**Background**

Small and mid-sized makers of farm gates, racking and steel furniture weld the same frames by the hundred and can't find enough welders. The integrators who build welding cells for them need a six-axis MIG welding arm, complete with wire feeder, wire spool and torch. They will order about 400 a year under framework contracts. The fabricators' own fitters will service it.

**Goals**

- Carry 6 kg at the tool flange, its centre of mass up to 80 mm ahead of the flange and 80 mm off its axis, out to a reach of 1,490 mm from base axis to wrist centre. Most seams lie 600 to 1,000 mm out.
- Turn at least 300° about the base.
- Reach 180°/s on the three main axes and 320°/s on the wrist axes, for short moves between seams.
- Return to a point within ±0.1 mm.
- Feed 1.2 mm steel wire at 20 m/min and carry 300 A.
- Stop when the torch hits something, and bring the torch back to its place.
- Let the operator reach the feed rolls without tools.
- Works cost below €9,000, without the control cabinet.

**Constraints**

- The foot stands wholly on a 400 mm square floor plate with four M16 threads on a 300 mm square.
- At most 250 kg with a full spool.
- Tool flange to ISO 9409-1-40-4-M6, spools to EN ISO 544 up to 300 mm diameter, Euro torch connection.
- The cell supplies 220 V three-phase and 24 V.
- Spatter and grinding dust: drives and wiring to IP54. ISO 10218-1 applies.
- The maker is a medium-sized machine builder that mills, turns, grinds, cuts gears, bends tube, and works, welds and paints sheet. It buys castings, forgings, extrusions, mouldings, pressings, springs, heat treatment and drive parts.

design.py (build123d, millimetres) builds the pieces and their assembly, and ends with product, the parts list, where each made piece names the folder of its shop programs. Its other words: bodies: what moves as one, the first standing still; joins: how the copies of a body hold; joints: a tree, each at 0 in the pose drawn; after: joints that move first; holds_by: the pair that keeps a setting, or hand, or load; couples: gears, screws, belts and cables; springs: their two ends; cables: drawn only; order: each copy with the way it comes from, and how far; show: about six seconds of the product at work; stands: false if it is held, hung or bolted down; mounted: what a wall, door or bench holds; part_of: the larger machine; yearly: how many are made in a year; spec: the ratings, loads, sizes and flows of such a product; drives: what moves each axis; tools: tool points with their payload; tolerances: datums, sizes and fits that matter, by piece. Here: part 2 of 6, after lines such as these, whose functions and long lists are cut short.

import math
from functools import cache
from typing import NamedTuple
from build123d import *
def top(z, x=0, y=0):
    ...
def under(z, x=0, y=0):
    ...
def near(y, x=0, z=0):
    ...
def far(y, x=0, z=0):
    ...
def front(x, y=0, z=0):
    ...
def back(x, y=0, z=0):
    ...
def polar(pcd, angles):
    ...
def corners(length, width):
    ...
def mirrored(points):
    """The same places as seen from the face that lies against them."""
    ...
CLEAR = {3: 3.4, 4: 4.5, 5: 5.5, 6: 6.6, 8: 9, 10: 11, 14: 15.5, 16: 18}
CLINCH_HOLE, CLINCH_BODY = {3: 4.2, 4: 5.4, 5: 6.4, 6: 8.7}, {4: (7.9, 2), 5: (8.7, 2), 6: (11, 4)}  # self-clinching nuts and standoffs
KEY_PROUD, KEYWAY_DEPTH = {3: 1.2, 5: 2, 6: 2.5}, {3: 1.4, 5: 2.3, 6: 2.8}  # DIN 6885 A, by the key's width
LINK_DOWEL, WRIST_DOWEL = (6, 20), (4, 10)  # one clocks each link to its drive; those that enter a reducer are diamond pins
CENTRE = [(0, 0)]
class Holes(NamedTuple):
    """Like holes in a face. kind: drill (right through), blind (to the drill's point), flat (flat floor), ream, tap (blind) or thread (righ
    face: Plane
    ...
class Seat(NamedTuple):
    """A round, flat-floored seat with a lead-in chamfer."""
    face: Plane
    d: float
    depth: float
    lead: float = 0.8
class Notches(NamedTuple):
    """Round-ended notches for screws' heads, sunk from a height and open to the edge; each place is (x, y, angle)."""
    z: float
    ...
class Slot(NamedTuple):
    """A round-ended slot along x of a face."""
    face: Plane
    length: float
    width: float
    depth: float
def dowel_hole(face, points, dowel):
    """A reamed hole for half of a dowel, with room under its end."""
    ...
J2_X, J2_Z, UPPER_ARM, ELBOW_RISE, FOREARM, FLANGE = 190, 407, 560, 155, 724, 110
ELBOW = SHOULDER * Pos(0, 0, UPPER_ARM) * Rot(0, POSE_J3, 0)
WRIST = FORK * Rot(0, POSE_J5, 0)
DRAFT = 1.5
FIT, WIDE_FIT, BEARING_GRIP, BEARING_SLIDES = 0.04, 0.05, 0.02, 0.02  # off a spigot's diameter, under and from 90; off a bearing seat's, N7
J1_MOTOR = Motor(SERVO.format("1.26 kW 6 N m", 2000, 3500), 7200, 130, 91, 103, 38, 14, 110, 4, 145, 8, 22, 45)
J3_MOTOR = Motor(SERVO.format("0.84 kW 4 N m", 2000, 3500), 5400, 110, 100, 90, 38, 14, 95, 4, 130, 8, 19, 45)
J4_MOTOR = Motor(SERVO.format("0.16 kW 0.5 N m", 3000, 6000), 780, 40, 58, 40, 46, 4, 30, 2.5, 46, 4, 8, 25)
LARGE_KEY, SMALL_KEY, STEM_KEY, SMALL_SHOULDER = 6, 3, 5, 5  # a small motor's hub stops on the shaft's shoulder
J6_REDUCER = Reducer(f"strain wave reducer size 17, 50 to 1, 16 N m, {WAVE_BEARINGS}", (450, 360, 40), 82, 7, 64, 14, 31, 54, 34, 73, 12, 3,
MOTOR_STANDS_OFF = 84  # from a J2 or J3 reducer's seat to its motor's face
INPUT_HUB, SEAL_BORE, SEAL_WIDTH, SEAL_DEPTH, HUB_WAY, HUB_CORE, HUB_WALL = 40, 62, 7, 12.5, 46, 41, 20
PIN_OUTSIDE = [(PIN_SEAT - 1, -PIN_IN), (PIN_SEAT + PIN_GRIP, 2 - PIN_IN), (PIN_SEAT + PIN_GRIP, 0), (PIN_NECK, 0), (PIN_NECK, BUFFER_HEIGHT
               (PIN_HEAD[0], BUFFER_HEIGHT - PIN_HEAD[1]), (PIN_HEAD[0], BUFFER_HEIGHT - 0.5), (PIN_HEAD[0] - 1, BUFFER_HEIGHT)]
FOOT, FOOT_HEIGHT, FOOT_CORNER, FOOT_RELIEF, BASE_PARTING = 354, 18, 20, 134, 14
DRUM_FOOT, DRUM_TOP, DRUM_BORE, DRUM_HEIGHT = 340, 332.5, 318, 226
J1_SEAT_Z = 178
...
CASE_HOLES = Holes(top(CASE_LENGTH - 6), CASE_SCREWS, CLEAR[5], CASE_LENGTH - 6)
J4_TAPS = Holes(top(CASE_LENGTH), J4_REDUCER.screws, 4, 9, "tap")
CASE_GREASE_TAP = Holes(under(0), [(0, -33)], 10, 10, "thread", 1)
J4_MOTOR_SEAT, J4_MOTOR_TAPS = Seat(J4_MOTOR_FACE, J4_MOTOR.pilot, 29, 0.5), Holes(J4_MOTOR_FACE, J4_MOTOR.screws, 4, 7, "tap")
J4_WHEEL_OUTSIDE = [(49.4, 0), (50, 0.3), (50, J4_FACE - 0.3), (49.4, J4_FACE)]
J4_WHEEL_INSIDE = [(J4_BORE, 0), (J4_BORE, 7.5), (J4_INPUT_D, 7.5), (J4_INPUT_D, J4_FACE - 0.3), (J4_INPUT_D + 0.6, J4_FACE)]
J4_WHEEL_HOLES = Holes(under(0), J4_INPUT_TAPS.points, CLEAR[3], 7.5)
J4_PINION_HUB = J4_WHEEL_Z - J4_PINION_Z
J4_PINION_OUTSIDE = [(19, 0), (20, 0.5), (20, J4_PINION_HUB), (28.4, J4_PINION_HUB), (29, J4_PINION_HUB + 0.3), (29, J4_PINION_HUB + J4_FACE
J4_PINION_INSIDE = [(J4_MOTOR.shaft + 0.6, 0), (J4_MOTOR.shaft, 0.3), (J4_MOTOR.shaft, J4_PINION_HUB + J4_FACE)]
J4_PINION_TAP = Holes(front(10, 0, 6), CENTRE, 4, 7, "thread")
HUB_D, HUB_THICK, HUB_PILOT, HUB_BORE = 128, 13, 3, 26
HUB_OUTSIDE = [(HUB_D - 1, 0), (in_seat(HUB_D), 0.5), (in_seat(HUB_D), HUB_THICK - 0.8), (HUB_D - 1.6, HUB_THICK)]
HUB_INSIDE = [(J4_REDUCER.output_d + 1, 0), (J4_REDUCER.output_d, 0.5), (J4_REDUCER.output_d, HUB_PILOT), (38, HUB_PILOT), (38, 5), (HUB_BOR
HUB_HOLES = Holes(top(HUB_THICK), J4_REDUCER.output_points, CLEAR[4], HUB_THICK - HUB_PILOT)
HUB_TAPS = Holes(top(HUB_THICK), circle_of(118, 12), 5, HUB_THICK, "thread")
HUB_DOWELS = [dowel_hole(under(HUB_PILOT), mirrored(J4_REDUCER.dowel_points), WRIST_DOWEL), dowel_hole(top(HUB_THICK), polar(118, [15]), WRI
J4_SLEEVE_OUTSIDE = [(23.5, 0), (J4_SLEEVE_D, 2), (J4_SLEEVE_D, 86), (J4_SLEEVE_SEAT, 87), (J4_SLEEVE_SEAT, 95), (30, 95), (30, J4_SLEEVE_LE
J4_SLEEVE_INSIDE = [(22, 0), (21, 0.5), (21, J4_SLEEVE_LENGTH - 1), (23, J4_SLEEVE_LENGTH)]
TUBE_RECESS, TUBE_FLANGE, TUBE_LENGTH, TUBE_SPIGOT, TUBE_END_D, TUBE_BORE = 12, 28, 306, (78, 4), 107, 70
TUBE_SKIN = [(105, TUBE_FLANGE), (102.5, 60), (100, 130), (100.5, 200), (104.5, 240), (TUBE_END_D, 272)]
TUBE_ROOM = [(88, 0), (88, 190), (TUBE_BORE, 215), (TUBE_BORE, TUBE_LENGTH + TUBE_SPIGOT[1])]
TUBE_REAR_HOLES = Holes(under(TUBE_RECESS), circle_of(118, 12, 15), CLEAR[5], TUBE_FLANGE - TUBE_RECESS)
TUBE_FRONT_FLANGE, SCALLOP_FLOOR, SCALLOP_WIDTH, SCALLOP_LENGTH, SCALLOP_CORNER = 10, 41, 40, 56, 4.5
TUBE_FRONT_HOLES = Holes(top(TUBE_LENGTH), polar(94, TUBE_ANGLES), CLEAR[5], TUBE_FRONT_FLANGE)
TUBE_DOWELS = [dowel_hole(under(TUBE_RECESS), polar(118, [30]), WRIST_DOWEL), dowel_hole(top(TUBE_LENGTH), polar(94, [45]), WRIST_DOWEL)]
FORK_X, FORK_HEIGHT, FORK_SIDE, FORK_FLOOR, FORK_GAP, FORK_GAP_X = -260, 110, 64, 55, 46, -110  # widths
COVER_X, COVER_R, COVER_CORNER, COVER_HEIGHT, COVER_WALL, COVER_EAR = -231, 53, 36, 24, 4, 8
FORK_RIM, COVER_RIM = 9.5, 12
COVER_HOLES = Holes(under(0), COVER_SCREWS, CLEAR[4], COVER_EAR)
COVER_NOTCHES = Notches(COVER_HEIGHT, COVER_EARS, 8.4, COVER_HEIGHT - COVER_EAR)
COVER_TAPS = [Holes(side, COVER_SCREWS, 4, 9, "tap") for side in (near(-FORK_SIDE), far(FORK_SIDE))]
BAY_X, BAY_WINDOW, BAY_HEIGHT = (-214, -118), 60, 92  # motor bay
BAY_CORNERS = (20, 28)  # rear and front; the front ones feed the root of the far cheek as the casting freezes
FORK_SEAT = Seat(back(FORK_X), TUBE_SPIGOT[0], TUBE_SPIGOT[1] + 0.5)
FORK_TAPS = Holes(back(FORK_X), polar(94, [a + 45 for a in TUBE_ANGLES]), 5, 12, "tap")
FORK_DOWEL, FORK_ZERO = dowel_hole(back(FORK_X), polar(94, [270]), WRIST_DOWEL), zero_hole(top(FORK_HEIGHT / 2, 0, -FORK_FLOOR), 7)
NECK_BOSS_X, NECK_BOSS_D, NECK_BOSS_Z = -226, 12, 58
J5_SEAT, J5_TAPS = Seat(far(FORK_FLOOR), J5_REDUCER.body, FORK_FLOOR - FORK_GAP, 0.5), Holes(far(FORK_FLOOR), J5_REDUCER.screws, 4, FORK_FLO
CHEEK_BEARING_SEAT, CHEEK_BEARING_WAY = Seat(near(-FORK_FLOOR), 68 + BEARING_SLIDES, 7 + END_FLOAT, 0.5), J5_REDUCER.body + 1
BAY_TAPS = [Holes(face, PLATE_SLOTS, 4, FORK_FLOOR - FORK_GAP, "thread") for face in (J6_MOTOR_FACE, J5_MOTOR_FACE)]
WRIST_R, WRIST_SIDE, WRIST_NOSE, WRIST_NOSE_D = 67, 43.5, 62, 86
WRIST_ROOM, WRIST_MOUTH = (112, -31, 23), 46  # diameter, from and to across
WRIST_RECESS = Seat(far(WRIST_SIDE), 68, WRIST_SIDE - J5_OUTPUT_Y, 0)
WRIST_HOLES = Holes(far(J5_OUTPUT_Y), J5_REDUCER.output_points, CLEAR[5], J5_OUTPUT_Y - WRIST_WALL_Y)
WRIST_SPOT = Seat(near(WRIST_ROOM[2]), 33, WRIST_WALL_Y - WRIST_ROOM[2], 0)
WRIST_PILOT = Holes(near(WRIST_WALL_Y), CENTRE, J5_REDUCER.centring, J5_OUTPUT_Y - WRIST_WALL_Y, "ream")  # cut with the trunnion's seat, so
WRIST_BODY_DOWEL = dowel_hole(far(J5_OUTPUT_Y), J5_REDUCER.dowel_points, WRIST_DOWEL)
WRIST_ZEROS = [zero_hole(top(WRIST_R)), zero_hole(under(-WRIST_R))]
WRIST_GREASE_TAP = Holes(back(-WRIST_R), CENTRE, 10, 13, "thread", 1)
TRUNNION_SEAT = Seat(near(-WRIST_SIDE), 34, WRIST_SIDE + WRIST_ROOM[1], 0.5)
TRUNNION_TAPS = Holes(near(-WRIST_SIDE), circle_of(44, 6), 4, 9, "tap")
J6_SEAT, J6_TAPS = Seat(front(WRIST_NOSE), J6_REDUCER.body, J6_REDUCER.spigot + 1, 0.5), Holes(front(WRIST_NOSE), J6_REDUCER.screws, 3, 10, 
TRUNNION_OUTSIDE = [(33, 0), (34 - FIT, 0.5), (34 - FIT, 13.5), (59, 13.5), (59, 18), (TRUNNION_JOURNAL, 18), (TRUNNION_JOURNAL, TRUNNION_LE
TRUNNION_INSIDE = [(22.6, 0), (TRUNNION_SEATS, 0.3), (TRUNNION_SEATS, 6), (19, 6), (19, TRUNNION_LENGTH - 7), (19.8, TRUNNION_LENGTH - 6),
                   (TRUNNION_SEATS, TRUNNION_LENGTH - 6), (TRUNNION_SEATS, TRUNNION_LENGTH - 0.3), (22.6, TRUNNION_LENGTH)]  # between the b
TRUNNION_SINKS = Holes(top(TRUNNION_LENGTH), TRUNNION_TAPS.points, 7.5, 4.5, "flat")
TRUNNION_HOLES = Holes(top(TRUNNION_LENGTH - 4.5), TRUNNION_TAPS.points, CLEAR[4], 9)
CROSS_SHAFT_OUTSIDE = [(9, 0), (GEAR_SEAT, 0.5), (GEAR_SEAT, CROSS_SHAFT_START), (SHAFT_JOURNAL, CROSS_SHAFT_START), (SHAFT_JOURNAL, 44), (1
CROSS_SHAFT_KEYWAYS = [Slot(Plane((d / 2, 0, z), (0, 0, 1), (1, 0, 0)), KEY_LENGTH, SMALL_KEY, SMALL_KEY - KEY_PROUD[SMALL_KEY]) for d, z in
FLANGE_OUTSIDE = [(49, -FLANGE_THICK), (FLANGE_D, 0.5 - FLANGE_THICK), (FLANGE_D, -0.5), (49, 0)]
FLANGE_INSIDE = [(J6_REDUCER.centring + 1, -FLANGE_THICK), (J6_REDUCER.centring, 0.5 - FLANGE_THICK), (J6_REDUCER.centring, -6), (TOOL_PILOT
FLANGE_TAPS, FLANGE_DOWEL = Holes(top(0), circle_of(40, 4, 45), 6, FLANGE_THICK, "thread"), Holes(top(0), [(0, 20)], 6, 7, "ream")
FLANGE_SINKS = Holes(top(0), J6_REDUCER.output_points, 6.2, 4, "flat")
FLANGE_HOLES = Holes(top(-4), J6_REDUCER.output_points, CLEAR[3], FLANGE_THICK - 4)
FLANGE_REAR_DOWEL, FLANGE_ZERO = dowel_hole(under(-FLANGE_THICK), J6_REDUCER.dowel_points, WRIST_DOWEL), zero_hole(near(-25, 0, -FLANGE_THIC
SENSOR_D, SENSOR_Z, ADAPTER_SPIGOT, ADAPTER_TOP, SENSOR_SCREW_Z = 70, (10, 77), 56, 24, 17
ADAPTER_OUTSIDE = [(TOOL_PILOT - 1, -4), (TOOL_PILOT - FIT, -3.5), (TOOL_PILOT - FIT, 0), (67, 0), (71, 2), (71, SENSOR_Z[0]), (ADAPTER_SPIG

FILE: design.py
ADAPTER_SINKS, ADAPTER_HOLES = Holes(top(ADAPTER_TOP), FLANGE_TAPS.points, 11, 14, "flat"), Holes(top(ADAPTER_TOP - 14), FLANGE_TAPS.points, CLEAR[6], ADAPTER_TOP - 14)
ADAPTER_DOWEL = Holes(under(0), [(0, -20)], 6, 7, "ream")
SENSOR_SIDES = [Plane(Rot(0, 0, a) * front(ADAPTER_SPIGOT / 2, 0, SENSOR_SCREW_Z).location) for a in (0, 180, 270)]
ADAPTER_TAPS = [Holes(side, CENTRE, 4, 9, "tap") for side in SENSOR_SIDES]
HOLDER_U, HOLDER_WIDTH, HOLDER_TAIL, STEM_D = (201, 230), 36, -27, 16
HOLDER_ARM_WIDTH, HOLDER_KNEE = 30, 78
SLIT_WIDTH, SLIT_SAW, SLIT_END = 2, 100, (189, 2)  # where the saw's centre stops
TORCH_AT, TORCH_TILT, CLAMP_LENGTH, CLAMP_BORE, CLAMP_GAP, CAP_THICK = (227, 135), 22, 40, 20, 0.5, 18
TORCH_IN_WRIST = Pos(TORCH_AT[0], 0, TORCH_AT[1]) * Rot(0, TORCH_TILT - 90, 0)  # z up the handle, x outward
TORCH = WRIST * TORCH_IN_WRIST
CLAMP_SCREWS, CLAMP_DOWEL_Z = corners(26, 26), 10
CLAMP_TAPS = Holes(Plane(TORCH_IN_WRIST * front(-CLAMP_GAP).location), CLAMP_SCREWS, 4, 10, "tap")
CLAMP_DOWEL = dowel_hole(Plane(TORCH_IN_WRIST * front(0.5 - CLAMP_BORE / 2, 0, CLAMP_DOWEL_Z).location), CENTRE, WRIST_DOWEL)  # it enters the torch's shank, so a new torch points as the old one did
CAP_SINKS, CAP_HOLES = Holes(front(CAP_THICK), CLAMP_SCREWS, 7.5, 5, "flat"), Holes(front(CAP_THICK - 5), CLAMP_SCREWS, CLEAR[4], CAP_THICK - 5 - CLAMP_GAP)
STEM_BORE = Holes(back(HOLDER_U[0]), CENTRE, STEM_D, HOLDER_U[1] - HOLDER_U[0], "ream")
STEM_END_TAP = Holes(top(HOLDER_U[1] - FLANGE - 1), CENTRE, 8, 16, "thread")
STEM_SINK = Holes(near(-HOLDER_ARM_WIDTH / 2), [(215, 15)], 14, 6, "flat")
STEM_HOLE = Holes(near(6 - HOLDER_ARM_WIDTH / 2), STEM_SINK.points, CLEAR[6], HOLDER_ARM_WIDTH / 2 - 6)
STEM_TAP = Holes(near(SLIT_WIDTH / 2), STEM_SINK.points, 6, (HOLDER_ARM_WIDTH - SLIT_WIDTH) / 2, "thread")
NECK_D, NECK_VERTEX, NECK_BEND, NECK_RADIUS = 16, 120, 21, 150
NOZZLE = Pos(0, 0, -NECK_VERTEX) * Rot(0, 180 + NECK_BEND, 0)  # z toward the arc
NECK_END = NECK_RADIUS * math.tan(math.radians(NECK_BEND / 2))
WELDING_LEAD = 16  # 70 mm2
TORCH_CABLE_D, HANDLE_LENGTH, EURO_PLUG_LENGTH, COLLAR_LENGTH = 16, 118, 113, 27
COIL_FROM, COIL_TO, COIL_D, COIL_TURNS = (18, 44, -25), (8, 150, -34), 9, 18  # the sensor lead
HANDLE_GUARD, FEEDER_GUARD = (18, 126, 72, 2), (2, 100, 34, 125)  # straight, radius, angle, straight

# ---------------------------------------------------------------- feeder, in the elbow's frame
BRACKET_SHEET, BRACKET_BEND, BRACKET_X, BRACKET_Y, BRACKET_WIDTH, BRACKET_Z = 3, 3, (-260, 231), 28, 200, 273  # set off to clear the upper arm
BRACKET_SKIRT, TAIL_ANGLE, TAIL_LENGTH, TONGUE = 21, 23, 73, (12, 124, 24)  # tongue: length, width, lip
TAIL_NOTCH = 7  # the skirts are parted at the knee
SKIRT_PLAY = 0.5  # a side, for the bends and the coating
CARRIER_X, CARRIER_WIDTH, CARRIER_HEIGHT = (-105, 217), BRACKET_WIDTH - 2 * (BRACKET_SHEET + SKIRT_PLAY), 23
CARRIER_SLOTS = [(x, y) for x in (-62, 10, 160) for y in (-50, 100)]
SKIRT_Z, SKIRT_SCREWS, SKIRT_HOLES = 260, (-42, 202), (-143, -94, 101, 153)
TAIL_HOLES = [(42, -35), (42, 35)]
FEEDER_X, FEEDER_WIDTH, FEEDER_Z, FEEDER_HEIGHT = (-77, 235), 192, 277, 176
HOOD_SHEET, HOOD_BEND, CHASSIS_SHEET, CHASSIS_LIP = 1.5, 10, 2, 22
HOOD_AIR_GAP, HINGE_Z, DOOR_GAP, HINGE_X = 10, 130, 1, (-95, 95)  # the far side is a door to the rolls, with air coming in under it
HINGE_SIZE, HINGE_LEAF, HINGE_BARREL, HINGE_PIN, HINGE_PITCH = 40, 5, 11, 5, 25
LATCH_Z, LATCH_THREAD, LATCH_BODY, LATCH_SQUARE, CAM_THICK, CAM_LENGTH, LATCH_TAB = 42, 16, 8, 6, 2, 30, 60
LATCH_TAP = Holes(under(-LATCH_BODY - CAM_THICK), CENTRE, 4, 8, "tap")
CHASSIS_WIDTH, CHASSIS_HEIGHT = FEEDER_WIDTH - 2 * HOOD_SHEET, FEEDER_HEIGHT - 6
FEEDER_LENGTH = FEEDER_X[1] - FEEDER_X[0]
FEEDER_IN_ELBOW = Pos(sum(FEEDER_X) / 2, BRACKET_Y, FEEDER_Z)
FEEDER = ELBOW * FEEDER_IN_ELBOW
HOOD_SCREWS = [(x, z) for x in (-144, 144) for z in (18, 145)]
FAR_HOOD_SCREWS = [(x, z) for x, z in HOOD_SCREWS if z > HINGE_Z]
LOUVRE, LOUVRE_AT, LOUVRE_PITCH, LOUVRE_COUNT = (43, 9, 4), (-101, 29), (50.5, 16.2), (2, 6)
LOUVRES = [(LOUVRE_AT[0] + i * LOUVRE_PITCH[0], LOUVRE_AT[1] + k * LOUVRE_PITCH[1]) for i in range(LOUVRE_COUNT[0]) for k in range(LOUVRE_COUNT[1])]
FEEDER_FEET = corners(250, 140)
WIRE_Z, ROLL_X, ROLL_D = 52, 70, 30
FEEDER_PORTS = {"Control socket": (-20, 111, 24), "Gas inlet": (-45, 33, 10), "Wire inlet": (0, 45, 12), "Current plug": (55, 45, 24)}  # in the rear wall: y, z, thread
EURO_HOLE, EURO_BODY, CURRENT_COLLAR = 30, 28, [(13, -6), (17, -6), (17, 2), (13, 2)]
DRIVE_HOLES = Holes(under(0, ROLL_X, 4), corners(70, 16), CLEAR[5], CHASSIS_SHEET)
DRIVE_TAPS = Holes(under(0, 0, 4), DRIVE_HOLES.points, 5, 8, "thread")
FEEDER_NUTS = Holes(top(BRACKET_Z, sum(FEEDER_X) / 2, BRACKET_Y), FEEDER_FEET, CLINCH_HOLE[6], BRACKET_SHEET)
HOOD_NUTS = [Holes(face, points, CLINCH_HOLE[4], CHASSIS_SHEET) for face, points in ((near(-CHASSIS_WIDTH / 2), HOOD_SCREWS), (far(CHASSIS_WIDTH / 2), mirrored(FAR_HOOD_SCREWS)))]
DOOR_FACE = far(FEEDER_WIDTH / 2, 0, HINGE_Z)  # on the hinges' line; y down
HINGE_NUTS = [Holes(DOOR_FACE, [(x + u * HINGE_PITCH / 2, side * HINGE_PITCH / 2) for x in HINGE_X for u in (-1, 1)], CLINCH_HOLE[4], HOOD_SHEET) for side in (-1, 1)]  # in the hood, in the door
CARRIER_NUTS = [Holes(side(BRACKET_Y + s * CARRIER_WIDTH / 2, 0, SKIRT_Z), [(x, 0) for x in SKIRT_SCREWS], CLINCH_HOLE[5], BRACKET_SHEET) for side, s in ((near, -1), (far, 1))]
SKIRT_DRILLS = [Holes(h.face.offset(SKIRT_PLAY + BRACKET_SHEET), [(x, 0) for x in places], d, BRACKET_SHEET) for h in CARRIER_NUTS for places, d in ((SKIRT_SCREWS, CLEAR[5]), (SKIRT_HOLES, CLEAR[6]))]

# ---------------------------------------------------------------- spool; x to the right, y up, z toward the viewer
SPOOL = near(SPOOL_PAD_Y, SPOOL_X, SPOOL_Z).location
STAND_SHEET, STAND_WIDTH, STAND_Y, STAND_LIP, STAND_LIP_FROM = 3, 92, (-192, 63), 18, -130
STAND_SCREWS = [(0, 0), (0, 41)]
STAND_HOLES = [(x, STAND_FOOT_Z - SPOOL_Z + y, CLEAR[8]) for x, y in SPOOL_TAPS.points] + [(*STAND_SCREWS[0], CLEAR[10]), (*STAND_SCREWS[1], CLEAR[8])]
GUIDE_SHEET, GUIDE_HALF = 5, 44  # the guide arm runs down behind the stand and stiffens its foot
GUIDE_ARM = [(GUIDE_HALF, STAND_Y[0]), (GUIDE_HALF, 60), (-25, 66), (-103, 111), (-190, 111), (-202, 86), (-228, 63), (-217, 51), (-200, 61), (-63, -22), (-GUIDE_HALF, -30), (-GUIDE_HALF, STAND_Y[0])]
GUIDE_HOLES = [(-186, 98, 9), (-196, 82, 6), (-211, 66, 6)]
SPINDLE = SPOOL * under(-STAND_SHEET - GUIDE_SHEET).location
SPOOL_START, SPOOL_WIDTH, SPOOL_D, SPOOL_BORE, GUARD_D, GUARD_SHEET = 45, 103, 270, 52, 328, 3  # it stands behind the J2 motor, so a 300 spool goes on too
WOUND_D, WIRE_D = 235, 1.2
SPOOL_HUB_D, DRIVE_PIN, DRIVE_PIN_R = 50, (9, 12), 44.5  # EN ISO 544: bore 50.5 to 53, pin hole 10 at 44.5
# The hub turns with the spool between a lining and a keyed washer; 200 N of the spring give about 3 N m of drag, which the centre screw sets
LINING_Z, LINING, HUB_JOURNAL, HUB_SHOULDER, HUB_END, HUB_THREAD = 35, (31, 60, 2), 30, 120, 168, (48, 150)
SPINDLE_FLANGE, SPINDLE_LENGTH, STUB_Z, STUB_D, STUB_FLAT = 10, 136, 118, 16, 7
BRAKE_WASHER, SPRING_WASHER = (36, 2), (8.4, 24, 2)
SPRING_WIRE, SPRING_D, SPRING_COILS, SPRING_FREE, SPRING_FITTED = 2.5, 24, 4, 44, 24
SPRING_Z = HUB_SHOULDER + BRAKE_WASHER[1]
SPINDLE_OUTSIDE = [(99, 0), (100, 0.5), (100, SPINDLE_FLANGE - 0.5), (99, SPINDLE_FLANGE), (62, SPINDLE_FLANGE), (62, LINING_Z - 0.5), (61, LINING_Z), (HUB_JOURNAL - 0.2, LINING_Z),
                   (HUB_JOURNAL - 0.2, STUB_Z - 1), (HUB_JOURNAL - 2.2, STUB_Z), (STUB_D, STUB_Z), (STUB_D, SPINDLE_LENGTH - 0.5), (STUB_D - 1, SPINDLE_LENGTH)]
SPINDLE_TAPS = [Holes(under(0), CENTRE, 10, 22, "tap"), Holes(under(0), STAND_SCREWS[1:], 8, SPINDLE_FLANGE, "thread"), Holes(top(SPINDLE_LENGTH), CENTRE, 8, 20, "tap")]

# ---------------------------------------------------------------- earth lugs
RING_TERMINAL_BARE_HOLE = 6.4  # hole in the palm
RING_TERMINAL_BARE_B = 10  # palm width
RING_TERMINAL_BARE_T = 1.7  # palm thickness
RING_TERMINAL_BARE_L = 23  # length overall
RING_TERMINAL_BARE_TUBE = 5.5  # tube diameter
RING_TERMINAL_BARE_INNER = 3.8  # tube bore
RING_TERMINAL_BARE_BARREL = 8  # tube length for the crimp
LOCK_WASHER = (6.1, 9.9, 1.6)
EARTH_STACK, LUG_END = RING_TERMINAL_BARE_T + LOCK_WASHER[2], (RING_TERMINAL_BARE_L - RING_TERMINAL_BARE_B / 2, 0, RING_TERMINAL_BARE_TUBE / 2)


# ================================================================ features
def rod(d, z0, z1, face=Plane.XY, points=CENTRE, mode=Mode.ADD):
    with BuildSketch(face.offset(z0)) as section:
        with Locations(*points):
            Circle(d / 2)
    extrude(section.sketch, z1 - z0, dir=face.z_dir, mode=mode)


def outline(points, corner=0):
    """A polygon of (x, y) or (x, y, radius); corner rounds those that have no radius of their own."""
    radii = [p[2] if len(p) > 2 else corner for p in points]
    with BuildSketch() as shape:
        with BuildLine():
            Polyline(*[p[:2] for p in points], close=True)
        make_face()
        for point, radius in zip(points, radii):
            if radius:
                fillet(shape.vertices().sort_by_distance((*point[:2], 0))[0], radius)
    return shape.sketch


def prism(sketch, z0, z1, face=Plane.XY, mode=Mode.ADD, taper=0):
    """A sketch extruded from z0 to z1 above a face; taper draws its walls in on the way."""
    start = face.offset(z0)
    way = start if z1 > z0 else start.reverse()
    with BuildPart() as feature:
        with BuildSketch(start) as section:
            add(sketch)
        extrude(section.sketch, abs(z1 - z0), dir=way.z_dir)
        if taper:
            draft(feature.faces().filter_by(way, reverse=True), way, taper)
    add(feature.part, mode=mode)


def pad(length, width, corner, z0, z1, face=Plane.XY, points=CENTRE, mode=Mode.ADD, taper=0):
    with BuildSketch() as section:
        with Locations(*points):
            RectangleRounded(length, width, corner) if corner else Rectangle(length, width)
    prism(section.sketch, z0, z1, face, mode, taper)


def turned(outside, inside=(), face=Plane.XY, mode=Mode.ADD, rounds=0):
    """A body of revolution from its outer and inner profiles, each as (diameter, z); rounds softens the outer corners."""
    inside = inside or [(0, outside[0][1]), (0, outside[-1][1])]
    with BuildSketch(Plane(face.origin, face.x_dir, -face.y_dir)) as section:
        add(outline([(d / 2, z) for d, z in [*outside, *inside[::-1]]]))
        if rounds:
            fillet([v for v in section.vertices() if any(math.dist((v.X, v.Y), (d / 2, z)) < 0.01 for d, z in outside[1:-1])], rounds)
    revolve(section.sketch, Axis(face.origin, face.z_dir), mode=mode)


def hexagon(across, z0, z1, face=Plane.XY, mode=Mode.ADD):
    with BuildSketch(face.offset(z0)) as section:
        RegularPolygon(across / 2, 6, major_radius=False)
    extrude(section.sketch, z1 - z0, dir=face.z_dir, mode=mode)


def key(shaft, width, length, middle):
    """A bought shaft's key, on the +x side."""
    pad(length, width - FIT, width / 2 - 0.1, shaft / 2 - 1.5, shaft / 2 + KEY_PROUD[width], Plane((0, 0, middle), (0, 0, 1), (1, 0, 0)))


def keyway(shaft, width, z0, z1, face=Plane.XY):
    reach = shaft / 2 + KEYWAY_DEPTH[width]
    pad(reach, width, 0, z0, z1, face, [(reach / 2, 0)], Mode.SUBTRACT)


def machine(*features):
    """Cuts holes, seats, slots and notches. A blind thread is drilled three pitches deeper than it is tapped."""
    for f in features:
        if isinstance(f, Notches):
            for face in f.faces:
                with BuildSketch(face) as notch:
                    SlotCenterPoint((f.d, 0), (0, 0), f.d)
                extrude(notch.sketch, -f.depth, mode=Mode.SUBTRACT)
            continue
        if isinstance(f, Slot):
            with BuildSketch(f.face) as slot:
                SlotOverall(f.length, f.width)
            extrude(slot.sketch, -f.depth, mode=Mode.SUBTRACT)
            continue
        if isinstance(f, Seat):
            mouth = [(f.d + 2 * f.lead, -0.0), (f.d, -f.lead)] if f.lead else [(f.d, 0)]
            turned([*mouth, (f.d, -f.depth)][::-1], face=f.face, mode=Mode.SUBTRACT)
            continue
        rod(f.d, -f.depth, 0, f.face, f.points, Mode.SUBTRACT)
        if f.kind == "blind":
            for place in f.places(-f.depth):
                add(Solid.make_cone(f.d / 2, 0, 0.3 * f.d, Plane(place).reverse()), mode=Mode.SUBTRACT)
        if f.kind == "tap":
            rod(f.d - f.pitch, -f.depth - 3 * f.pitch, -f.depth, f.face, f.points, Mode.SUBTRACT)


def flange(root, length, sheet, radius, leg, angle=90):
    """Bends a flange on: root lies on the inner face where the bend starts, x away from the sheet, z into the bend. Gives the inner face of the leg."""
    hinge = Axis(root.from_local_coords((0, 0, radius)), -root.y_dir)
    edge = Face.make_rect(length, sheet, Plane(root.from_local_coords((0, 0, -sheet / 2)), root.y_dir, root.x_dir))
    revolve(edge, hinge, angle)
    extrude(edge.rotate(hinge, angle), leg)
    return Plane(root.location * Pos(0, 0, radius) * Rot(0, -angle, 0) * Pos(0, 0, -radius))


def edge_of(face, x, y, angle):
    return Plane(face.location * Location((x, y, 0), (0, 0, angle)))


def involute(module, teeth, backlash):
    """One flank of a 20 degree tooth as (radius, half angle), from root to tip."""
    pitch = module * teeth / 2
    base, root = pitch * math.cos(math.radians(20)), pitch - 1.25 * module
    roll = lambda r: math.sqrt((r / base) ** 2 - 1) - math.acos(base / r)
    half = lambda r: (math.pi * module / 2 - backlash) / (2 * pitch) + roll(pitch) - roll(max(r, base))
    return [(r, half(r)) for r in (root + 2.25 * module * k / 5 for k in range(6))]


def cut_teeth(module, teeth, z0, z1):
    flank = involute(module, teeth, 0.05 * module)
    side = [(r * math.cos(math.pi / teeth - a), r * math.sin(math.pi / teeth - a)) for r, a in flank]
    other = [(x, -y) for x, y in side]
    with BuildSketch() as gap:
        with BuildLine():
            Spline(*side)
            Polyline(side[-1], (side[-1][0] + module, side[-1][1]), (side[-1][0] + module, other[-1][1]), other[-1])
            Spline(*other)
            Line(other[0], side[0])
        make_face()
    with BuildSketch(top(z0)) as gaps:
        with PolarLocations(0, teeth, 180 / teeth):
            add(gap.sketch)
    extrude(gaps.sketch, z1 - z0, dir=(0, 0, 1), mode=Mode.SUBTRACT)


def level_edges(part, axis, at):
    return [e for e in part.edges() if all(abs((e @ t).dot(axis.direction) - at) < 0.01 for t in (0, 0.4, 1))]


def blend(casting, radius, where=lambda point: True):
    """Rounds a casting's sharp inside corners, wherever their middles pass a test."""
    sides = {}
    for face in casting.faces():
        for edge in face.edges():
            if where(edge @ 0.5):
                sides.setdefault(edge, []).append(face.normal_at(edge @ 0.5))
    sharp = {edge: normals[0] - normals[1] for edge, normals in sides.items() if len(normals) == 2 and normals[0].dot(normals[1]) < 0.99}
    fillet([edge for edge, across in sharp.items() if casting.part.is_inside(edge @ 0.5 + 0.2 * across.normalized())], radius)

# ================================================================ castings: the skin, the cored room, then the machining
@cache
def base_skin():
    with BuildPart() as skin:
        pad(FOOT, FOOT, FOOT_CORNER, BASE_PARTING, FOOT_HEIGHT)
        fillet(level_edges(skin, Axis.Z, FOOT_HEIGHT), 3.5)
        pad(FOOT, FOOT, FOOT_CORNER, BASE_PARTING, 0, taper=2)
        for size in ((FOOT_RELIEF, FOOT + 20), (FOOT + 20, FOOT_RELIEF)):
            pad(*size, 0, 0, 4, mode=Mode.SUBTRACT, taper=15)
        turned([(DRUM_FOOT + 6, FOOT_HEIGHT - 1), (DRUM_FOOT + 6, FOOT_HEIGHT), (DRUM_FOOT + 2, FOOT_HEIGHT + 1), (DRUM_FOOT, FOOT_HEIGHT + 3), (DRUM_TOP, DRUM_HEIGHT)])
        half, lip = NECK_WIDTH / 2, BOX_WIDTH / 2 + 3
        neck = outline([(NECK_X, -lip), (NECK_X + 5, -lip), (NECK_X + 16, -half), (-100, -half), (-100, half), (NECK_X + 16, half), (NECK_X + 5, lip), (NECK_X, lip)])
        prism(neck, BASE_PARTING, NECK_TOP)
        blend(skin, 5, lambda p: 40 < p.Z < NECK_TOP - 40 and p.X < NECK_X + 20)
        pad(*STOP_LUG[:2], 5, STOP_Z - STOP_LUG[2], STOP_Z, points=[(STOP_X + 15, 0)])
        pad(20, STOP_LUG[1], 0, NECK_TOP - 1, NECK_TOP + 4, points=[(NECK_X + 12, 0)])
    return skin.part


@cache
def base_room():
    with BuildPart() as room:
        under_flange = BOTTOM_FLANGE[0] - 3
        turned([(BOTTOM_D - 4, -5), (BOTTOM_D - 4, under_flange), (BOTTOM_BORE, under_flange), (BOTTOM_BORE, BOTTOM_FLANGE[1]), (DRUM_BORE, BOTTOM_FLANGE[1]),
                (DRUM_BORE, BASE_DECK[0]), (PEDESTAL_D - 8, BASE_DECK[0]), (PEDESTAL_D - 22, PEDESTAL_UNDER), (PEDESTAL_BORE, PEDESTAL_UNDER),
                (PEDESTAL_BORE, PEDESTAL_Z + 5), (PEDESTAL_D, PEDESTAL_Z + 5), (PEDESTAL_D + 6, BASE_DECK[1]), (DRUM_BORE, BASE_DECK[1]), (DRUM_BORE, DRUM_HEIGHT + 5)], rounds=3)
        rib = outline([(76, BASE_DECK[0] + 2), (76, 92), (DRUM_BORE / 2 + 2, 40), (DRUM_BORE / 2 + 2, BASE_DECK[0] + 2)])
        for angle in range(0, 360, 90):
            prism(rib, -4, 4, Plane(Rot(0, 0, angle + 45) * near(0).location), Mode.SUBTRACT)
        rod(DRAIN_SPOKE, PEDESTAL_D / 2 - 8, DRUM_BORE / 2 + 2, far(0, 0, DRAIN_Z), mode=Mode.SUBTRACT)
        pad(*NECK_WINDOW, 12, -50, 5, back(NECK_X, 0, 66))
        pad(*NECK_WINDOW, 12, -12, 5, back(NECK_X, 0, 150))
    return room.part


def make_base():
    with BuildPart() as base:
        add(base_skin())
        add(base_room(), mode=Mode.SUBTRACT)
        pad(FOOT, 4, 0, 0, FOOT_HEIGHT, points=[(0, BASE_GATE_Y + 2)], mode=Mode.SUBTRACT)
        machine(ANCHOR_HOLES, ANCHOR_SPOTS, PEDESTAL_SEAT, PEDESTAL_SPOTS, PEDESTAL_HOLES, PEDESTAL_DOWEL, DECK_HOLES, J1_STOP_HOLE, NECK_TAPS, EARTH_TAP)
        machine(BOTTOM_SEAT, BOTTOM_TAPS, BASE_CLAMP_TAPS, J1_DRAIN_TAP, *J1_DRAIN_WAYS, WEEP_HOLE, BASE_ZERO)
    return base.part


def deck_outline(inset=0):
    with BuildSketch() as deck:
        with Locations((sum(REAR_BOX_X) / 2, 0)):
            RectangleRounded(REAR_BOX_X[1] - REAR_BOX_X[0] - 2 * inset, REAR_BOX_WIDTH - 2 * inset, 25 - inset)
        with Locations((sum(DECK_X) / 2, sum(DECK_Y) / 2)):
            RectangleRounded(DECK_X[1] - DECK_X[0] - 2 * inset, DECK_Y[1] - DECK_Y[0] - 2 * inset, 20 - inset)
        fillet([v for v in deck.vertices() if min(math.dist((v.X, v.Y), p) for p in ((REAR_BOX_X[1] - inset, DECK_Y[0] + inset), (DECK_X[0] + inset, REAR_BOX_WIDTH / 2 - inset))) < 0.1], 8)
    return deck.sketch


@cache
def turret_skin():
    with BuildPart() as skin:
        turned([(SKIRT_D, J1_SEAT_Z), (SKIRT_ROOT, PLATE_UNDER), (RIM_D - 20, PLATE_UNDER), (RIM_D - 18, RIM_Z), (RIM_D - 1.4, RIM_Z), (RIM_D, TURRET_PARTING), (RIM_D - 0.4, PLATE_TOP), (RIM_D - 20, PLATE_TOP)])
        fillet(level_edges(skin, Axis.Z, PLATE_TOP), 2.5)
        for x, y in J1_TAPS.points:
            turned([(20, J1_SEAT_Z), (24, PLATE_UNDER + 1)], face=top(0, x, y))
        blend(skin, 3)
        prism(deck_outline(), TURRET_PARTING, DECK_Z, taper=DRAFT)
        prism(outline([(SPOOL_PAD_X[0], PLATE_TOP - 1), (SPOOL_PAD_X[1], PLATE_TOP - 1), (SPOOL_PAD_X[1] - 1.5, SPOOL_PAD_Z), (SPOOL_PAD_X[0] + 1.5, SPOOL_PAD_Z)]), 0, 14, near(SPOOL_PAD_Y))
        pad(64, 14, 3, TURRET_PARTING, PLATE_TOP + 4, edge_of(Plane.XY, *polar(RIM_D - 8, [232])[0], 142), taper=3)  # pad on the rim's edge
        pad(24, 84, 4, PLATE_TOP - 1, SADDLE_Z, points=[(SADDLE_X, CONDUIT_Y)])
        rod(22, PLATE_TOP - 1, SADDLE_Z, points=J1_GREASE_TAPS.points)
        for eye in EYE_TAPS.places():
            turned([(EYE_BOSS + 2, PLATE_TOP - 1 - eye.position.Z), (EYE_BOSS, 0)], face=Plane(eye))
        turned([(J2_RING - 14, J2_SEAT_Y - J2_RING_Y), (J2_RING, J2_SEAT_Y - J2_RING_Y + 7), (J2_RING, 0)], face=J2_FACE, rounds=6)
        pad(136, 136, 14, J2_RING_Y - J2_MOTOR_Y - 2, 0, J2_MOTOR_FACE)
        prism(outline(STRUT, 6), -46, 26, near(0))
        prism(outline([(99, 272), (198, 272), (216, 294), (150, 302), (118, 322), (99, 304)], 5), -47, 14, near(0), Mode.SUBTRACT)
        blend(skin, 4, lambda p: abs(p.Y + 14) < 0.01 and p.X > 80 and p.Z > 270)
        prism(outline(STOP_RIB, 2.5), 20, 62, near(0))
        blend(skin, 2.5, lambda p: p.X > 170 and p.Z < 300 and abs(p.Y + 26) < 0.1)
        prism(outline(STOP_WEB, 5), -4, 26, near(0))
        pad(46, 26, 12, 20, -J2_SEAT_Y, near(0, (J2_STOP_SCREW[0] + J2_STOP_PIN[0]) / 2, J2_STOP_SCREW[1]))
        rod(28, 5, -J2_SEAT_Y, near(0), J2_GREASE_TAP.points)
        pad(DOG_REACH - 160, DOG_WIDTH, 3, RIM_Z, TURRET_PARTING + 1, points=[((DOG_REACH + 160) / 2, 0)])
    return skin.part


def gear_room(face, d):
    """The grease room between a reducer and its motor's seal."""
    wall = HUB_WALL - MOTOR_STANDS_OFF
    turned([(HUB_CORE, -MOTOR_STANDS_OFF - 5), (HUB_CORE, wall), (92, wall), (d, -36), (d, 25)], face=face, rounds=2)


@cache
def turret_room():
    with BuildPart() as room:
        prism(deck_outline(DECK_WALL), PLATE_TOP, ROOM_TOP)
        fillet(level_edges(room, Axis.Z, PLATE_TOP), 3)
        pad(REAR_OPENING[1] - REAR_OPENING[0], REAR_OPENING[2], 12, ROOM_TOP - 1, DECK_Z + 5, points=[(sum(REAR_OPENING[:2]) / 2, 0)])
        rod(74, PLATE_TOP - 1, DECK_Z, points=[(0, J1_CENTRES)], mode=Mode.SUBTRACT)
        rod(22, 294, DECK_Z, top(0, 0, J1_CENTRES), J1_MOTOR.screws, Mode.SUBTRACT)
        turned([(GEAR_ROOM, J1_SEAT_Z - 5), (GEAR_ROOM, PLATE_UNDER), (GEAR_BOSS + 4, PLATE_UNDER), (GEAR_BOSS, GEAR_BOSS_Z), (SLEEVE_WAY, GEAR_BOSS_Z), (SLEEVE_WAY, PLATE_TOP + 1)], rounds=3)
        rod(HUB_CORE, GEAR_BOSS_Z - 4, DECK_Z + 5, points=[(0, J1_CENTRES)])
        gear_room(J2_FACE, J2_ROOM)
    return room.part


def make_turret():
    with BuildPart() as turret:
        add(turret_skin())
        add(turret_room(), mode=Mode.SUBTRACT)
        pad(4, REAR_BOX_WIDTH, 0, TURRET_PARTING, DECK_Z, points=[(TURRET_GATE_X - 2, 0)], mode=Mode.SUBTRACT)
        machine(J1_SEAT, J1_TAPS, GEAR_BEARING_SEAT, SLEEVE_SEAL_SEAT, *J1_MOTOR_SEATS, PINION_WAY, PINION_BEARING_SEAT, J1_GREASE_TAPS)
        machine(LID_TAPS, BLOCK_TAPS, TURRET_CLAMP_TAPS, PLATE_DRAINS, TURRET_EARTH_TAP, TURRET_SADDLE_TAPS, EYE_TAPS, *TURRET_ZEROS)
        machine(J2_SEAT, J2_HUB_WAY, J2_TAPS, CONDUIT_SPOT, CONDUIT_TAP, J2_STOP_TAP, J2_STOP_DOWEL, J2_GREASE_TAP, *J2_GREASE_WAYS, *J2_MOTOR_SEATS, SPOOL_TAPS, J2_GLAND_TAPS)
    return turret.part


def touching(centre, radius, point):
    """Where the line from a point above the axis touches a circle on it."""
    dx, dy = point[0] - centre, point[1]
    angle = math.atan2(dy, dx) + math.copysign(math.acos(radius / math.hypot(dx, dy)), dx)
    return centre + radius * math.cos(angle), radius * math.sin(angle)


def arm_outline(inset=0):
    (r2, r3), waist = (r - inset for r in ARM_ENDS), [(x, y - inset) for x, y in ARM_WAIST]
    side = [touching(0, r2, waist[0]), *waist, touching(UPPER_ARM, r3, waist[1])]
    with BuildSketch() as arm:
        with BuildLine():
            for s in (1, -1):
                FilletPolyline(*[(x, s * y) for x, y in side], radius=300)
            for (x, y), tip in ((side[0], -r2), (side[-1], UPPER_ARM + r3)):
                ThreePointArc((x, y), (tip, 0), (x, -y))
        make_face()
    return arm.sketch


def arm_window(centre, radius, tip, half):
    x, y = touching(centre, radius, (tip, half))
    with BuildSketch() as window:
        with BuildLine():
            FilletPolyline((x, y), (tip, half), (tip, -half), (x, -y), radius=12)
            ThreePointArc((x, y), (centre - math.copysign(radius, tip - centre), 0), (x, -y))
        make_face()
    return window.sketch


def arm_panel(down=0):
    """The dished panel of the outer face: deepest toward the shoulder, running out toward the elbow. down: a wall's thickness, for its inner side."""
    length, wider = PANEL_X[1] - PANEL_X[0], down / math.cos(math.radians(PANEL_FLANK))
    floor = Plane(Pos(PANEL_X[0], 0, ARM_FACE - PANEL_DEPTH - down) * Rot(0, -math.degrees(math.atan((PANEL_DEPTH + 0.5) / length)), 0))
    with BuildPart() as dish:
        pad(length + 30 + 2 * wider, PANEL_WIDTH + 30 + 2 * wider, 37 + wider, 16 + down, 0, floor, [(length / 2, 0)], taper=PANEL_FLANK)
        fillet(dish.faces().sort_by(Axis.Z)[0].edges(), 10 + down)
    return dish.part


@cache
def arm_skin():
    with BuildPart() as skin:
        prism(arm_outline(), ARM_PARTING, ARM_FACE, taper=DRAFT)
        prism(arm_outline(), ARM_PARTING, ARM_BACK, taper=DRAFT)
        fillet(level_edges(skin, Axis.Z, ARM_FACE), ARM_EDGE)
        fillet(level_edges(skin, Axis.Z, ARM_BACK), 10)
        add(arm_panel(), mode=Mode.SUBTRACT)
        for x, y in ARM_STUDS:
            turned([(STUD_D + 1, ARM_FACE - 4), (STUD_D, ARM_FACE + 2), (STUD_D - 2, ARM_FACE + 3)], face=top(0, x, y))
        blend(skin, 2, lambda p: min(math.dist((p.X, p.Y), stud) for stud in ARM_STUDS) < STUD_D)
        for x, d in zip((0, UPPER_ARM), ARM_PADS):
            rod(d, ARM_PAD, ARM_BACK + 1, points=[(x, 0)])
        for hole, d in zip(ARM_PIN_HOLES, PIN_BOSSES):
            turned([(d + 2, hole.face.origin.Z - ARM_BACK - 4), (d, 0)], face=hole.face)
        blend(skin, 3, lambda p: math.dist((p.X, p.Y), J2_PIN_AT) < PIN_BOSSES[0] and abs(p.Z - ARM_BACK) < 0.01)
    return skin.part


@cache
def arm_room():
    with BuildPart() as room:
        prism(arm_outline(ARM_WALL + 1), ARM_BACK + ARM_WALL, ARM_FACE - ARM_WALL)
        fillet(level_edges(room, Axis.Z, ARM_FACE - ARM_WALL), ARM_EDGE - 6)
        fillet(level_edges(room, Axis.Z, ARM_BACK + ARM_WALL), 5)
        add(arm_panel(ARM_WALL), mode=Mode.SUBTRACT)
        for window in ARM_WINDOWS:
            prism(arm_window(*window), ARM_FACE - 20, ARM_FACE + 5)
        for (x, radius, _, _), floor in zip(ARM_WINDOWS, ARM_FLOORS):
            turned([(2 * radius + 16, ARM_BACK), (2 * radius + 10, floor)], face=top(0, x), mode=Mode.SUBTRACT)
    return room.part


@cache
def arm_casting():
    with BuildPart() as arm:
        add(arm_skin())
        add(arm_room(), mode=Mode.SUBTRACT)
        face = [f for f in arm.faces().filter_by(Plane.XY) if abs(f.center().Z - ARM_FACE) < 0.01]
        rims = [w for f in face for w in f.inner_wires() if w.length > 300 and w.bounding_box().size.X < 200]
        fillet([e for w in rims for e in w.edges()], 4)
    return arm.part


def make_upper_arm():
    with BuildPart() as arm:
        add(arm_casting())
        pad(4, 60, 0, ARM_BACK, ARM_FACE, points=[(ARM_GATE_X - 2, 0)], mode=Mode.SUBTRACT)
        machine(*ARM_SEATS, *ARM_SINKS, *ARM_HOLES, *ARM_DOWELS, ARM_DOWEL_VENT, *ARM_PIN_HOLES, *ARM_SADDLE_TAPS, ARM_GREASE_TAP, ARM_DRAINS, *ARM_ZEROS)
    return arm.part


@cache
def elbow_skin():
    with BuildPart() as skin:
        for y in CHEEK_Y:
            prism(outline(CHEEK), 0, -y, near(0), taper=DRAFT)
        fillet(level_edges(skin, Axis.Y, CHEEK_Y[0]) + level_edges(skin, Axis.Y, CHEEK_Y[1]), 5)
        rod(BARREL_D, *BARREL_X, front(0, 0, ELBOW_RISE))
        blend(skin, 5)
        for y in ELBOW_LUG_Y:
            pad(*ELBOW_LUG[2:], 4, 0, -y, near(0, *ELBOW_LUG[:2]), taper=DRAFT)
        for y in (-24, 6):
            pad(24, 16, 3, 0, -y, near(0, DRAIN_TAP.face.origin.X, DRAIN_TAP.face.origin.Z + 8), taper=DRAFT)
        for x, y in POST_POINTS:
            pad(*POST_RIB[:2], 2, 0, math.copysign(POST_RIB[2], y), near(0, x, POST_Z + 2 - POST_RIB[1] / 2), taper=DRAFT)
        blend(skin, 2, lambda p: p.Z > 200)
        pad(JUNCTION_SIZE[0] + 4, JUNCTION_SIZE[1] + 4, 6, 0, -JUNCTION_Y, near(0, *JUNCTION_AT), taper=DRAFT)
        pad(*PORT_PAD[2:], 16, 40, -JUNCTION_Y, near(0, *PORT_PAD[:2]), taper=DRAFT)
        pad(ZERO_SIZE[0] + 1, ZERO_SIZE[1] + 2, 3, 64, -ZERO_PAD_Y, near(0, *ZERO_AT), taper=3)
        pad(J3_MOTOR.size + 2, J3_MOTOR.size + 2, 10, -3, 0, J3_MOTOR_FACE, taper=5)
    return skin.part


@cache
def elbow_room():
    axis = front(0, 0, ELBOW_RISE)
    with BuildPart() as room:
        turned([(BARREL_BORE, BARREL_X[0] - 5), (BARREL_BORE, CASE_SHOULDER[0]), (CASE_SHOULDER[1], CASE_SHOULDER[0]), (CASE_SHOULDER[1], BARREL_X[1] + 5)], face=axis)
        pad(50, 30, 6, CASE_SHOULDER[0] - 2, CASE_X + 4, axis, [(0, -47)])  # way for the J4 motor
        prism(outline([(-64, 62), (-36, 62), (-24, 71), (56, 71), (56, 125), (-64, 125)], 8), -34, 20, near(0))
        rod(16, BARREL_X[0] - 6, BARREL_X[0] + 18, axis, REAR_SCREWS, Mode.SUBTRACT)
        rod(16, -J3_GREASE_WAYS[1].depth, 0, J3_GREASE_WAYS[1].face, mode=Mode.SUBTRACT)
        rod(JUNCTION_WAY, -45, 5, JUNCTION_FACE)
        gear_room(J3_FACE, J3_ROOM)
    return room.part


def make_elbow_housing():
    with BuildPart() as elbow:
        add(elbow_skin())
        add(elbow_room(), mode=Mode.SUBTRACT)
        machine(J3_RECESS, J3_SEAT, J3_HUB_WAY, J3_TAPS, JUNCTION_TAPS, AIR_TAP, USER_TAP, CHEEK_SPOT, CHEEK_TAP, *J3_GREASE_WAYS, CHEEK_HOLE, ZERO_TAPS, *J3_MOTOR_SEATS)
        machine(CASE_SEAT, CASE_TAPS, REAR_TAPS, POST_SPOTS, POST_TAPS, DRAIN_TAP, DRAIN_WAY, J3_LEAD_SPOTS, J3_LEAD_HOLES, CHEEK_MARK, ELBOW_ZERO)
    return elbow.part


@cache
def rear_cover_skin():
    with BuildPart() as skin:
        turned([(BARREL_D, 0), (BARREL_D - 2, REAR_COVER_HEIGHT - 6), (BARREL_D - 16, REAR_COVER_HEIGHT), (60, REAR_COVER_HEIGHT)], rounds=6)
    return skin.part


@cache
def rear_cover_room():
    with BuildPart() as room:
        turned([(REAR_COVER_BORE + 0.6, -4), (REAR_COVER_BORE - 2, REAR_COVER_HEIGHT - 5), (60, REAR_COVER_HEIGHT - 5)], rounds=5)
    return room.part


def make_rear_cover():
    with BuildPart() as cover:
        add(rear_cover_skin())
        add(rear_cover_room(), mode=Mode.SUBTRACT)
        machine(REAR_NOTCHES, REAR_COVER_HOLES)
    return cover.part


@cache
def tube_skin():
    end = [(TUBE_END_D, TUBE_LENGTH), (TUBE_SPIGOT[0] - FIT, TUBE_LENGTH), (TUBE_SPIGOT[0] - FIT, TUBE_LENGTH + TUBE_SPIGOT[1] - 0.8), (TUBE_SPIGOT[0] - 1.6, TUBE_LENGTH + TUBE_SPIGOT[1]), (0, TUBE_LENGTH + TUBE_SPIGOT[1])]
    with BuildPart() as skin:
        with BuildSketch(Plane.XZ):
            with BuildLine():
                Spline(*[(d / 2, z) for d, z in TUBE_SKIN], tangents=[(-0.05, 1), (0, 1)])
                Polyline(*[(d / 2, z) for d, z in [TUBE_SKIN[-1], *end, (0, 0), (BARREL_D, 0), (BARREL_D, 14), (HUB_D + 1, TUBE_FLANGE), TUBE_SKIN[0]]])
            make_face()
        revolve(axis=Axis.Z)
        with BuildSketch(top(1)) as zero_pad:
            Circle(BARREL_D / 2 + 1.5)
            with Locations((-25, 63)):
                Rectangle(34, 26, mode=Mode.INTERSECT)
        extrude(zero_pad.sketch, 12)
    return skin.part

def scallop_outline():
    half, end = SCALLOP_WIDTH / 2, TUBE_LENGTH - TUBE_FRONT_FLANGE
    with BuildSketch() as scallop:
        add(outline([(-half, end - SCALLOP_LENGTH), (half, end - SCALLOP_LENGTH), (half, end), (-half, end)]))
        fillet(scallop.vertices().group_by(Axis.Y)[0], half - 2)
        fillet(scallop.vertices().group_by(Axis.Y)[-1], SCALLOP_CORNER)
    return scallop.sketch


def make_forearm_tube():
    with BuildPart() as tube:
        add(tube_skin())
        turned(TUBE_ROOM, mode=Mode.SUBTRACT)
        machine(Seat(under(0), HUB_D, TUBE_RECESS), TUBE_REAR_HOLES, TUBE_FRONT_HOLES, *TUBE_DOWELS)
        for angle in range(0, 360, 90):
            prism(scallop_outline(), SCALLOP_FLOOR, TUBE_END_D / 2 + 1, Plane(Rot(0, 0, angle) * near(0).location), Mode.SUBTRACT)
    return tube.part


def cover_outline(inset=0):
    r, x, corner = COVER_R - inset, COVER_X + inset, COVER_CORNER - inset
    with BuildSketch() as cover:
        with BuildLine():
            FilletPolyline((0, r), (x, r), (x, -r), (0, -r), radius=corner)
            ThreePointArc((0, r), (r, 0), (0, -r))
        make_face()
    return cover.sketch


@cache
def fork_skin():
    with BuildPart() as skin:
        for y in (-FORK_SIDE, FORK_SIDE):
            prism(cover_outline(COVER_R - FORK_HEIGHT / 2), 0, y, near(0), taper=DRAFT)
        for x, width, height, corner in ((FORK_X, 106, 106, 51), (-240, 110, TUBE_END_D, 46), (-215, 120, 106, 34), (-190, 124, 104, 16)):
            with BuildSketch(front(x)):
                RectangleRounded(width, height, corner)
        loft()
        blend(skin, 8)
        rod(NECK_BOSS_D, FORK_GAP, NECK_BOSS_Z, points=[(NECK_BOSS_X, 0)])
    return skin.part


@cache
def fork_room():
    length, middle = BAY_X[1] - BAY_X[0], sum(BAY_X) / 2
    with BuildPart() as room:
        pad(length, BAY_WINDOW, 8, -FORK_SIDE - 5, FORK_SIDE + 5, near(0, middle))
        prism(outline([(x, z, BAY_CORNERS[x > 0]) for x, z in corners(length, BAY_HEIGHT)]), -FORK_GAP, FORK_GAP, near(0, middle))
        rod(TUBE_BORE, FORK_X - 5, BAY_X[0] + 10, front(0))
        pad(200, 2 * FORK_GAP, 36, -FORK_HEIGHT, FORK_HEIGHT, points=[(FORK_GAP_X + 100, 0)])
    return room.part


def make_wrist_fork():
    with BuildPart() as fork:
        add(fork_skin())
        add(fork_room(), mode=Mode.SUBTRACT)
        for side in (near(0), far(0)):
            prism(cover_outline(FORK_RIM), FORK_FLOOR, FORK_SIDE, side, Mode.SUBTRACT)
        rod(CHEEK_BEARING_WAY, FORK_GAP, FORK_FLOOR, near(0), mode=Mode.SUBTRACT)
        machine(FORK_SEAT, FORK_TAPS, FORK_DOWEL, FORK_ZERO, J5_SEAT, J5_TAPS, CHEEK_BEARING_SEAT, *COVER_TAPS, *BAY_TAPS)
    return fork.part


@cache
def wrist_cover_skin():
    with BuildPart() as skin:
        prism(cover_outline(), 0, COVER_HEIGHT, taper=3)
        chamfer(level_edges(skin, Axis.Z, COVER_HEIGHT), 11)
        fillet([e for e in skin.edges() if (e @ 0).Z > 5 and abs((e @ 0).Z - (e @ 1).Z) < 0.01], 9)
    return skin.part


@cache
def wrist_cover_room():
    with BuildPart() as room:
        prism(cover_outline(COVER_RIM - 1), -4, COVER_HEIGHT - COVER_WALL, taper=14)
        fillet(level_edges(room, Axis.Z, COVER_HEIGHT - COVER_WALL), 4)
    return room.part


def make_wrist_cover():
    with BuildPart() as cover:
        add(wrist_cover_skin())
        add(wrist_cover_room(), mode=Mode.SUBTRACT)
        machine(COVER_NOTCHES, COVER_HOLES)
    return cover.part


@cache
def wrist_skin():
    with BuildPart() as skin:
        turned([(90, -WRIST_SIDE), (2 * WRIST_R - 2.4, -WRIST_SIDE), (2 * WRIST_R, 0), (2 * WRIST_R - 2.4, WRIST_SIDE), (90, WRIST_SIDE)], face=near(0), rounds=9)
        turned([(WRIST_NOSE_D, 28), (WRIST_NOSE_D, WRIST_NOSE - 4), (J6_REDUCER.d + 1, WRIST_NOSE)], face=front(0))
        split(bisect_by=front(WRIST_NOSE), keep=Keep.BOTTOM)
    return skin.part


@cache
def wrist_room():
    d, y0, y1 = WRIST_ROOM
    with BuildPart() as room:
        turned([(40, y0), (d, y0), (d, y1), (40, y1)], face=far(0), rounds=10)
        split(bisect_by=front(38), keep=Keep.BOTTOM)
        rod(WRIST_MOUTH, 20, WRIST_NOSE + 5, front(0))
    return room.part


def make_wrist_body():
    with BuildPart() as body:
        add(wrist_skin())
        add(wrist_room(), mode=Mode.SUBTRACT)
        machine(WRIST_RECESS, WRIST_PILOT, WRIST_HOLES, WRIST_SPOT, WRIST_BODY_DOWEL, TRUNNION_SEAT, TRUNNION_TAPS, J6_SEAT, J6_TAPS, WRIST_GREASE_TAP, *WRIST_ZEROS)
    return body.part


# ================================================================ turned and milled pieces
def make_centre_gear():
    with BuildPart() as gear:
        turned(CENTRE_GEAR_OUTSIDE, CENTRE_GEAR_INSIDE)
        cut_teeth(J1_MODULE, J1_WHEEL_TEETH, 0, J1_FACE)
        machine(CENTRE_GEAR_SINKS, CENTRE_GEAR_HOLES)
    return gear.part


def make_j1_pinion():
    with BuildPart() as pinion:
        turned(J1_PINION_OUTSIDE, J1_PINION_INSIDE)
        cut_teeth(J1_MODULE, J1_PINION_TEETH, 0, J1_FACE)
        keyway(J1_MOTOR.shaft, LARGE_KEY, PINION_LENGTH - PINION_KEYWAY, PINION_LENGTH)
    return pinion.part


def make_j1_sleeve():
    with BuildPart() as sleeve:
        turned(J1_SLEEVE_OUTSIDE, J1_SLEEVE_INSIDE)
        turned([(J1_BORE, z) for z in SLEEVE_GROOVE], [(SLEEVE_GROOVE_D, z) for z in SLEEVE_GROOVE], mode=Mode.SUBTRACT)
        machine(J1_SLEEVE_HOLES)
    return sleeve.part


def j2_stop_outline():
    with BuildSketch() as stop:
        add(outline(J2_STOP))
        with Locations(J2_STOP_SCREW):
            Circle(J2_STOP_EYE)
    return stop.sketch


def make_j2_stop():
    with BuildPart() as stop:
        prism(j2_stop_outline(), 0, J2_STOP_THICK)
        machine(J2_STOP_SINK, *J2_STOP_HOLES, STOP_PAD_TAP)
    return stop.part


@cache
def make_stop_pin():
    with BuildPart() as pin:
        turned(PIN_OUTSIDE)
    return pin.part


def make_gear_case():
    with BuildPart() as case:
        turned(CASE_OUTSIDE, CASE_INSIDE)
        machine(CASE_SINKS, CASE_HOLES, J4_TAPS, J4_MOTOR_SEAT, J4_MOTOR_TAPS, CASE_GREASE_TAP)
    return case.part


def make_j4_wheel():
    with BuildPart() as wheel:
        turned(J4_WHEEL_OUTSIDE, J4_WHEEL_INSIDE)
        cut_teeth(J4_MODULE, J4_WHEEL_TEETH, 0, J4_FACE)
        machine(J4_WHEEL_HOLES)
    return wheel.part


def make_j4_pinion():
    with BuildPart() as pinion:
        turned(J4_PINION_OUTSIDE, J4_PINION_INSIDE)
        cut_teeth(J4_MODULE, J4_PINION_TEETH, J4_PINION_HUB, J4_PINION_HUB + J4_FACE)
        keyway(J4_MOTOR.shaft, SMALL_KEY, 0, J4_PINION_HUB + J4_FACE)
        machine(J4_PINION_TAP)
    return pinion.part


def make_output_hub():
    with BuildPart() as hub:
        turned(HUB_OUTSIDE, HUB_INSIDE)
        machine(HUB_HOLES, HUB_TAPS, *HUB_DOWELS)
    return hub.part


def make_j4_sleeve():
    with BuildPart() as sleeve:
        turned(J4_SLEEVE_OUTSIDE, J4_SLEEVE_INSIDE)
    return sleeve.part


def junction_outline():
    x, y, n = JUNCTION_SIZE[0] / 2, JUNCTION_SIZE[1] / 2, JUNCTION_NOTCH
    quarter = [(x, y - n, 3), (x - n, y - n, 5.5), (x - n, y, 3)]
    half = quarter + [(-u, v, r) for u, v, r in quarter[::-1]]
    relief = [(-x, JUNCTION_RELIEF[1] - y, 3), (JUNCTION_RELIEF[0] - x, -y, 3)]
    return outline(half + relief + [(u, -v, r) for u, v, r in quarter[::-1]])


def make_junction_box():
    with BuildPart() as box:
        pad(*JUNCTION_SIZE[:2], 4, 0, JUNCTION_EAR)
        prism(junction_outline(), JUNCTION_EAR, JUNCTION_SIZE[2])
        pad(*JUNCTION_POCKET, 9, 0, JUNCTION_SIZE[2] - JUNCTION_ROOF, mode=Mode.SUBTRACT)
        machine(JUNCTION_SOCKET_SEAT, JUNCTION_SOCKET_TAP, JUNCTION_HOLES, JUNCTION_TOP_TAPS, JUNCTION_SIDE_TAP)
    return box.part


def make_trunnion():
    with BuildPart() as trunnion:
        turned(TRUNNION_OUTSIDE, TRUNNION_INSIDE)
        machine(TRUNNION_SINKS, TRUNNION_HOLES)
    return trunnion.part


def make_cross_shaft():
    with BuildPart() as shaft:
        turned(CROSS_SHAFT_OUTSIDE)
        machine(*CROSS_SHAFT_KEYWAYS)
    return shaft.part


def make_tool_flange():
    with BuildPart() as plate:
        turned(FLANGE_OUTSIDE, FLANGE_INSIDE)
        machine(FLANGE_TAPS, FLANGE_DOWEL, FLANGE_SINKS, FLANGE_HOLES, FLANGE_REAR_DOWEL, FLANGE_ZERO)
    return plate.part


def make_sensor_adapter():
    with BuildPart() as adapter:
        turned(ADAPTER_OUTSIDE)
        machine(ADAPTER_SINKS, ADAPTER_HOLES, ADAPTER_DOWEL, *ADAPTER_TAPS)
    return adapter.part


def holder_outline():
    at = lambda x, z: tuple((TORCH_IN_WRIST * Pos(x, 0, z)).position)[::2]
    half, tilt = CLAMP_LENGTH / 2, math.radians(TORCH_TILT)
    knee = -(at(0, -half)[0] - HOLDER_U[1]) / math.sin(tilt)
    return outline([(HOLDER_U[0], HOLDER_TAIL, 2), (HOLDER_U[1], HOLDER_TAIL, 2), (*at(knee, -half), 10), at(-CLAMP_GAP, -half), at(-CLAMP_GAP, half), (*at(-44, half), 2), (HOLDER_U[0], 88, 10)])
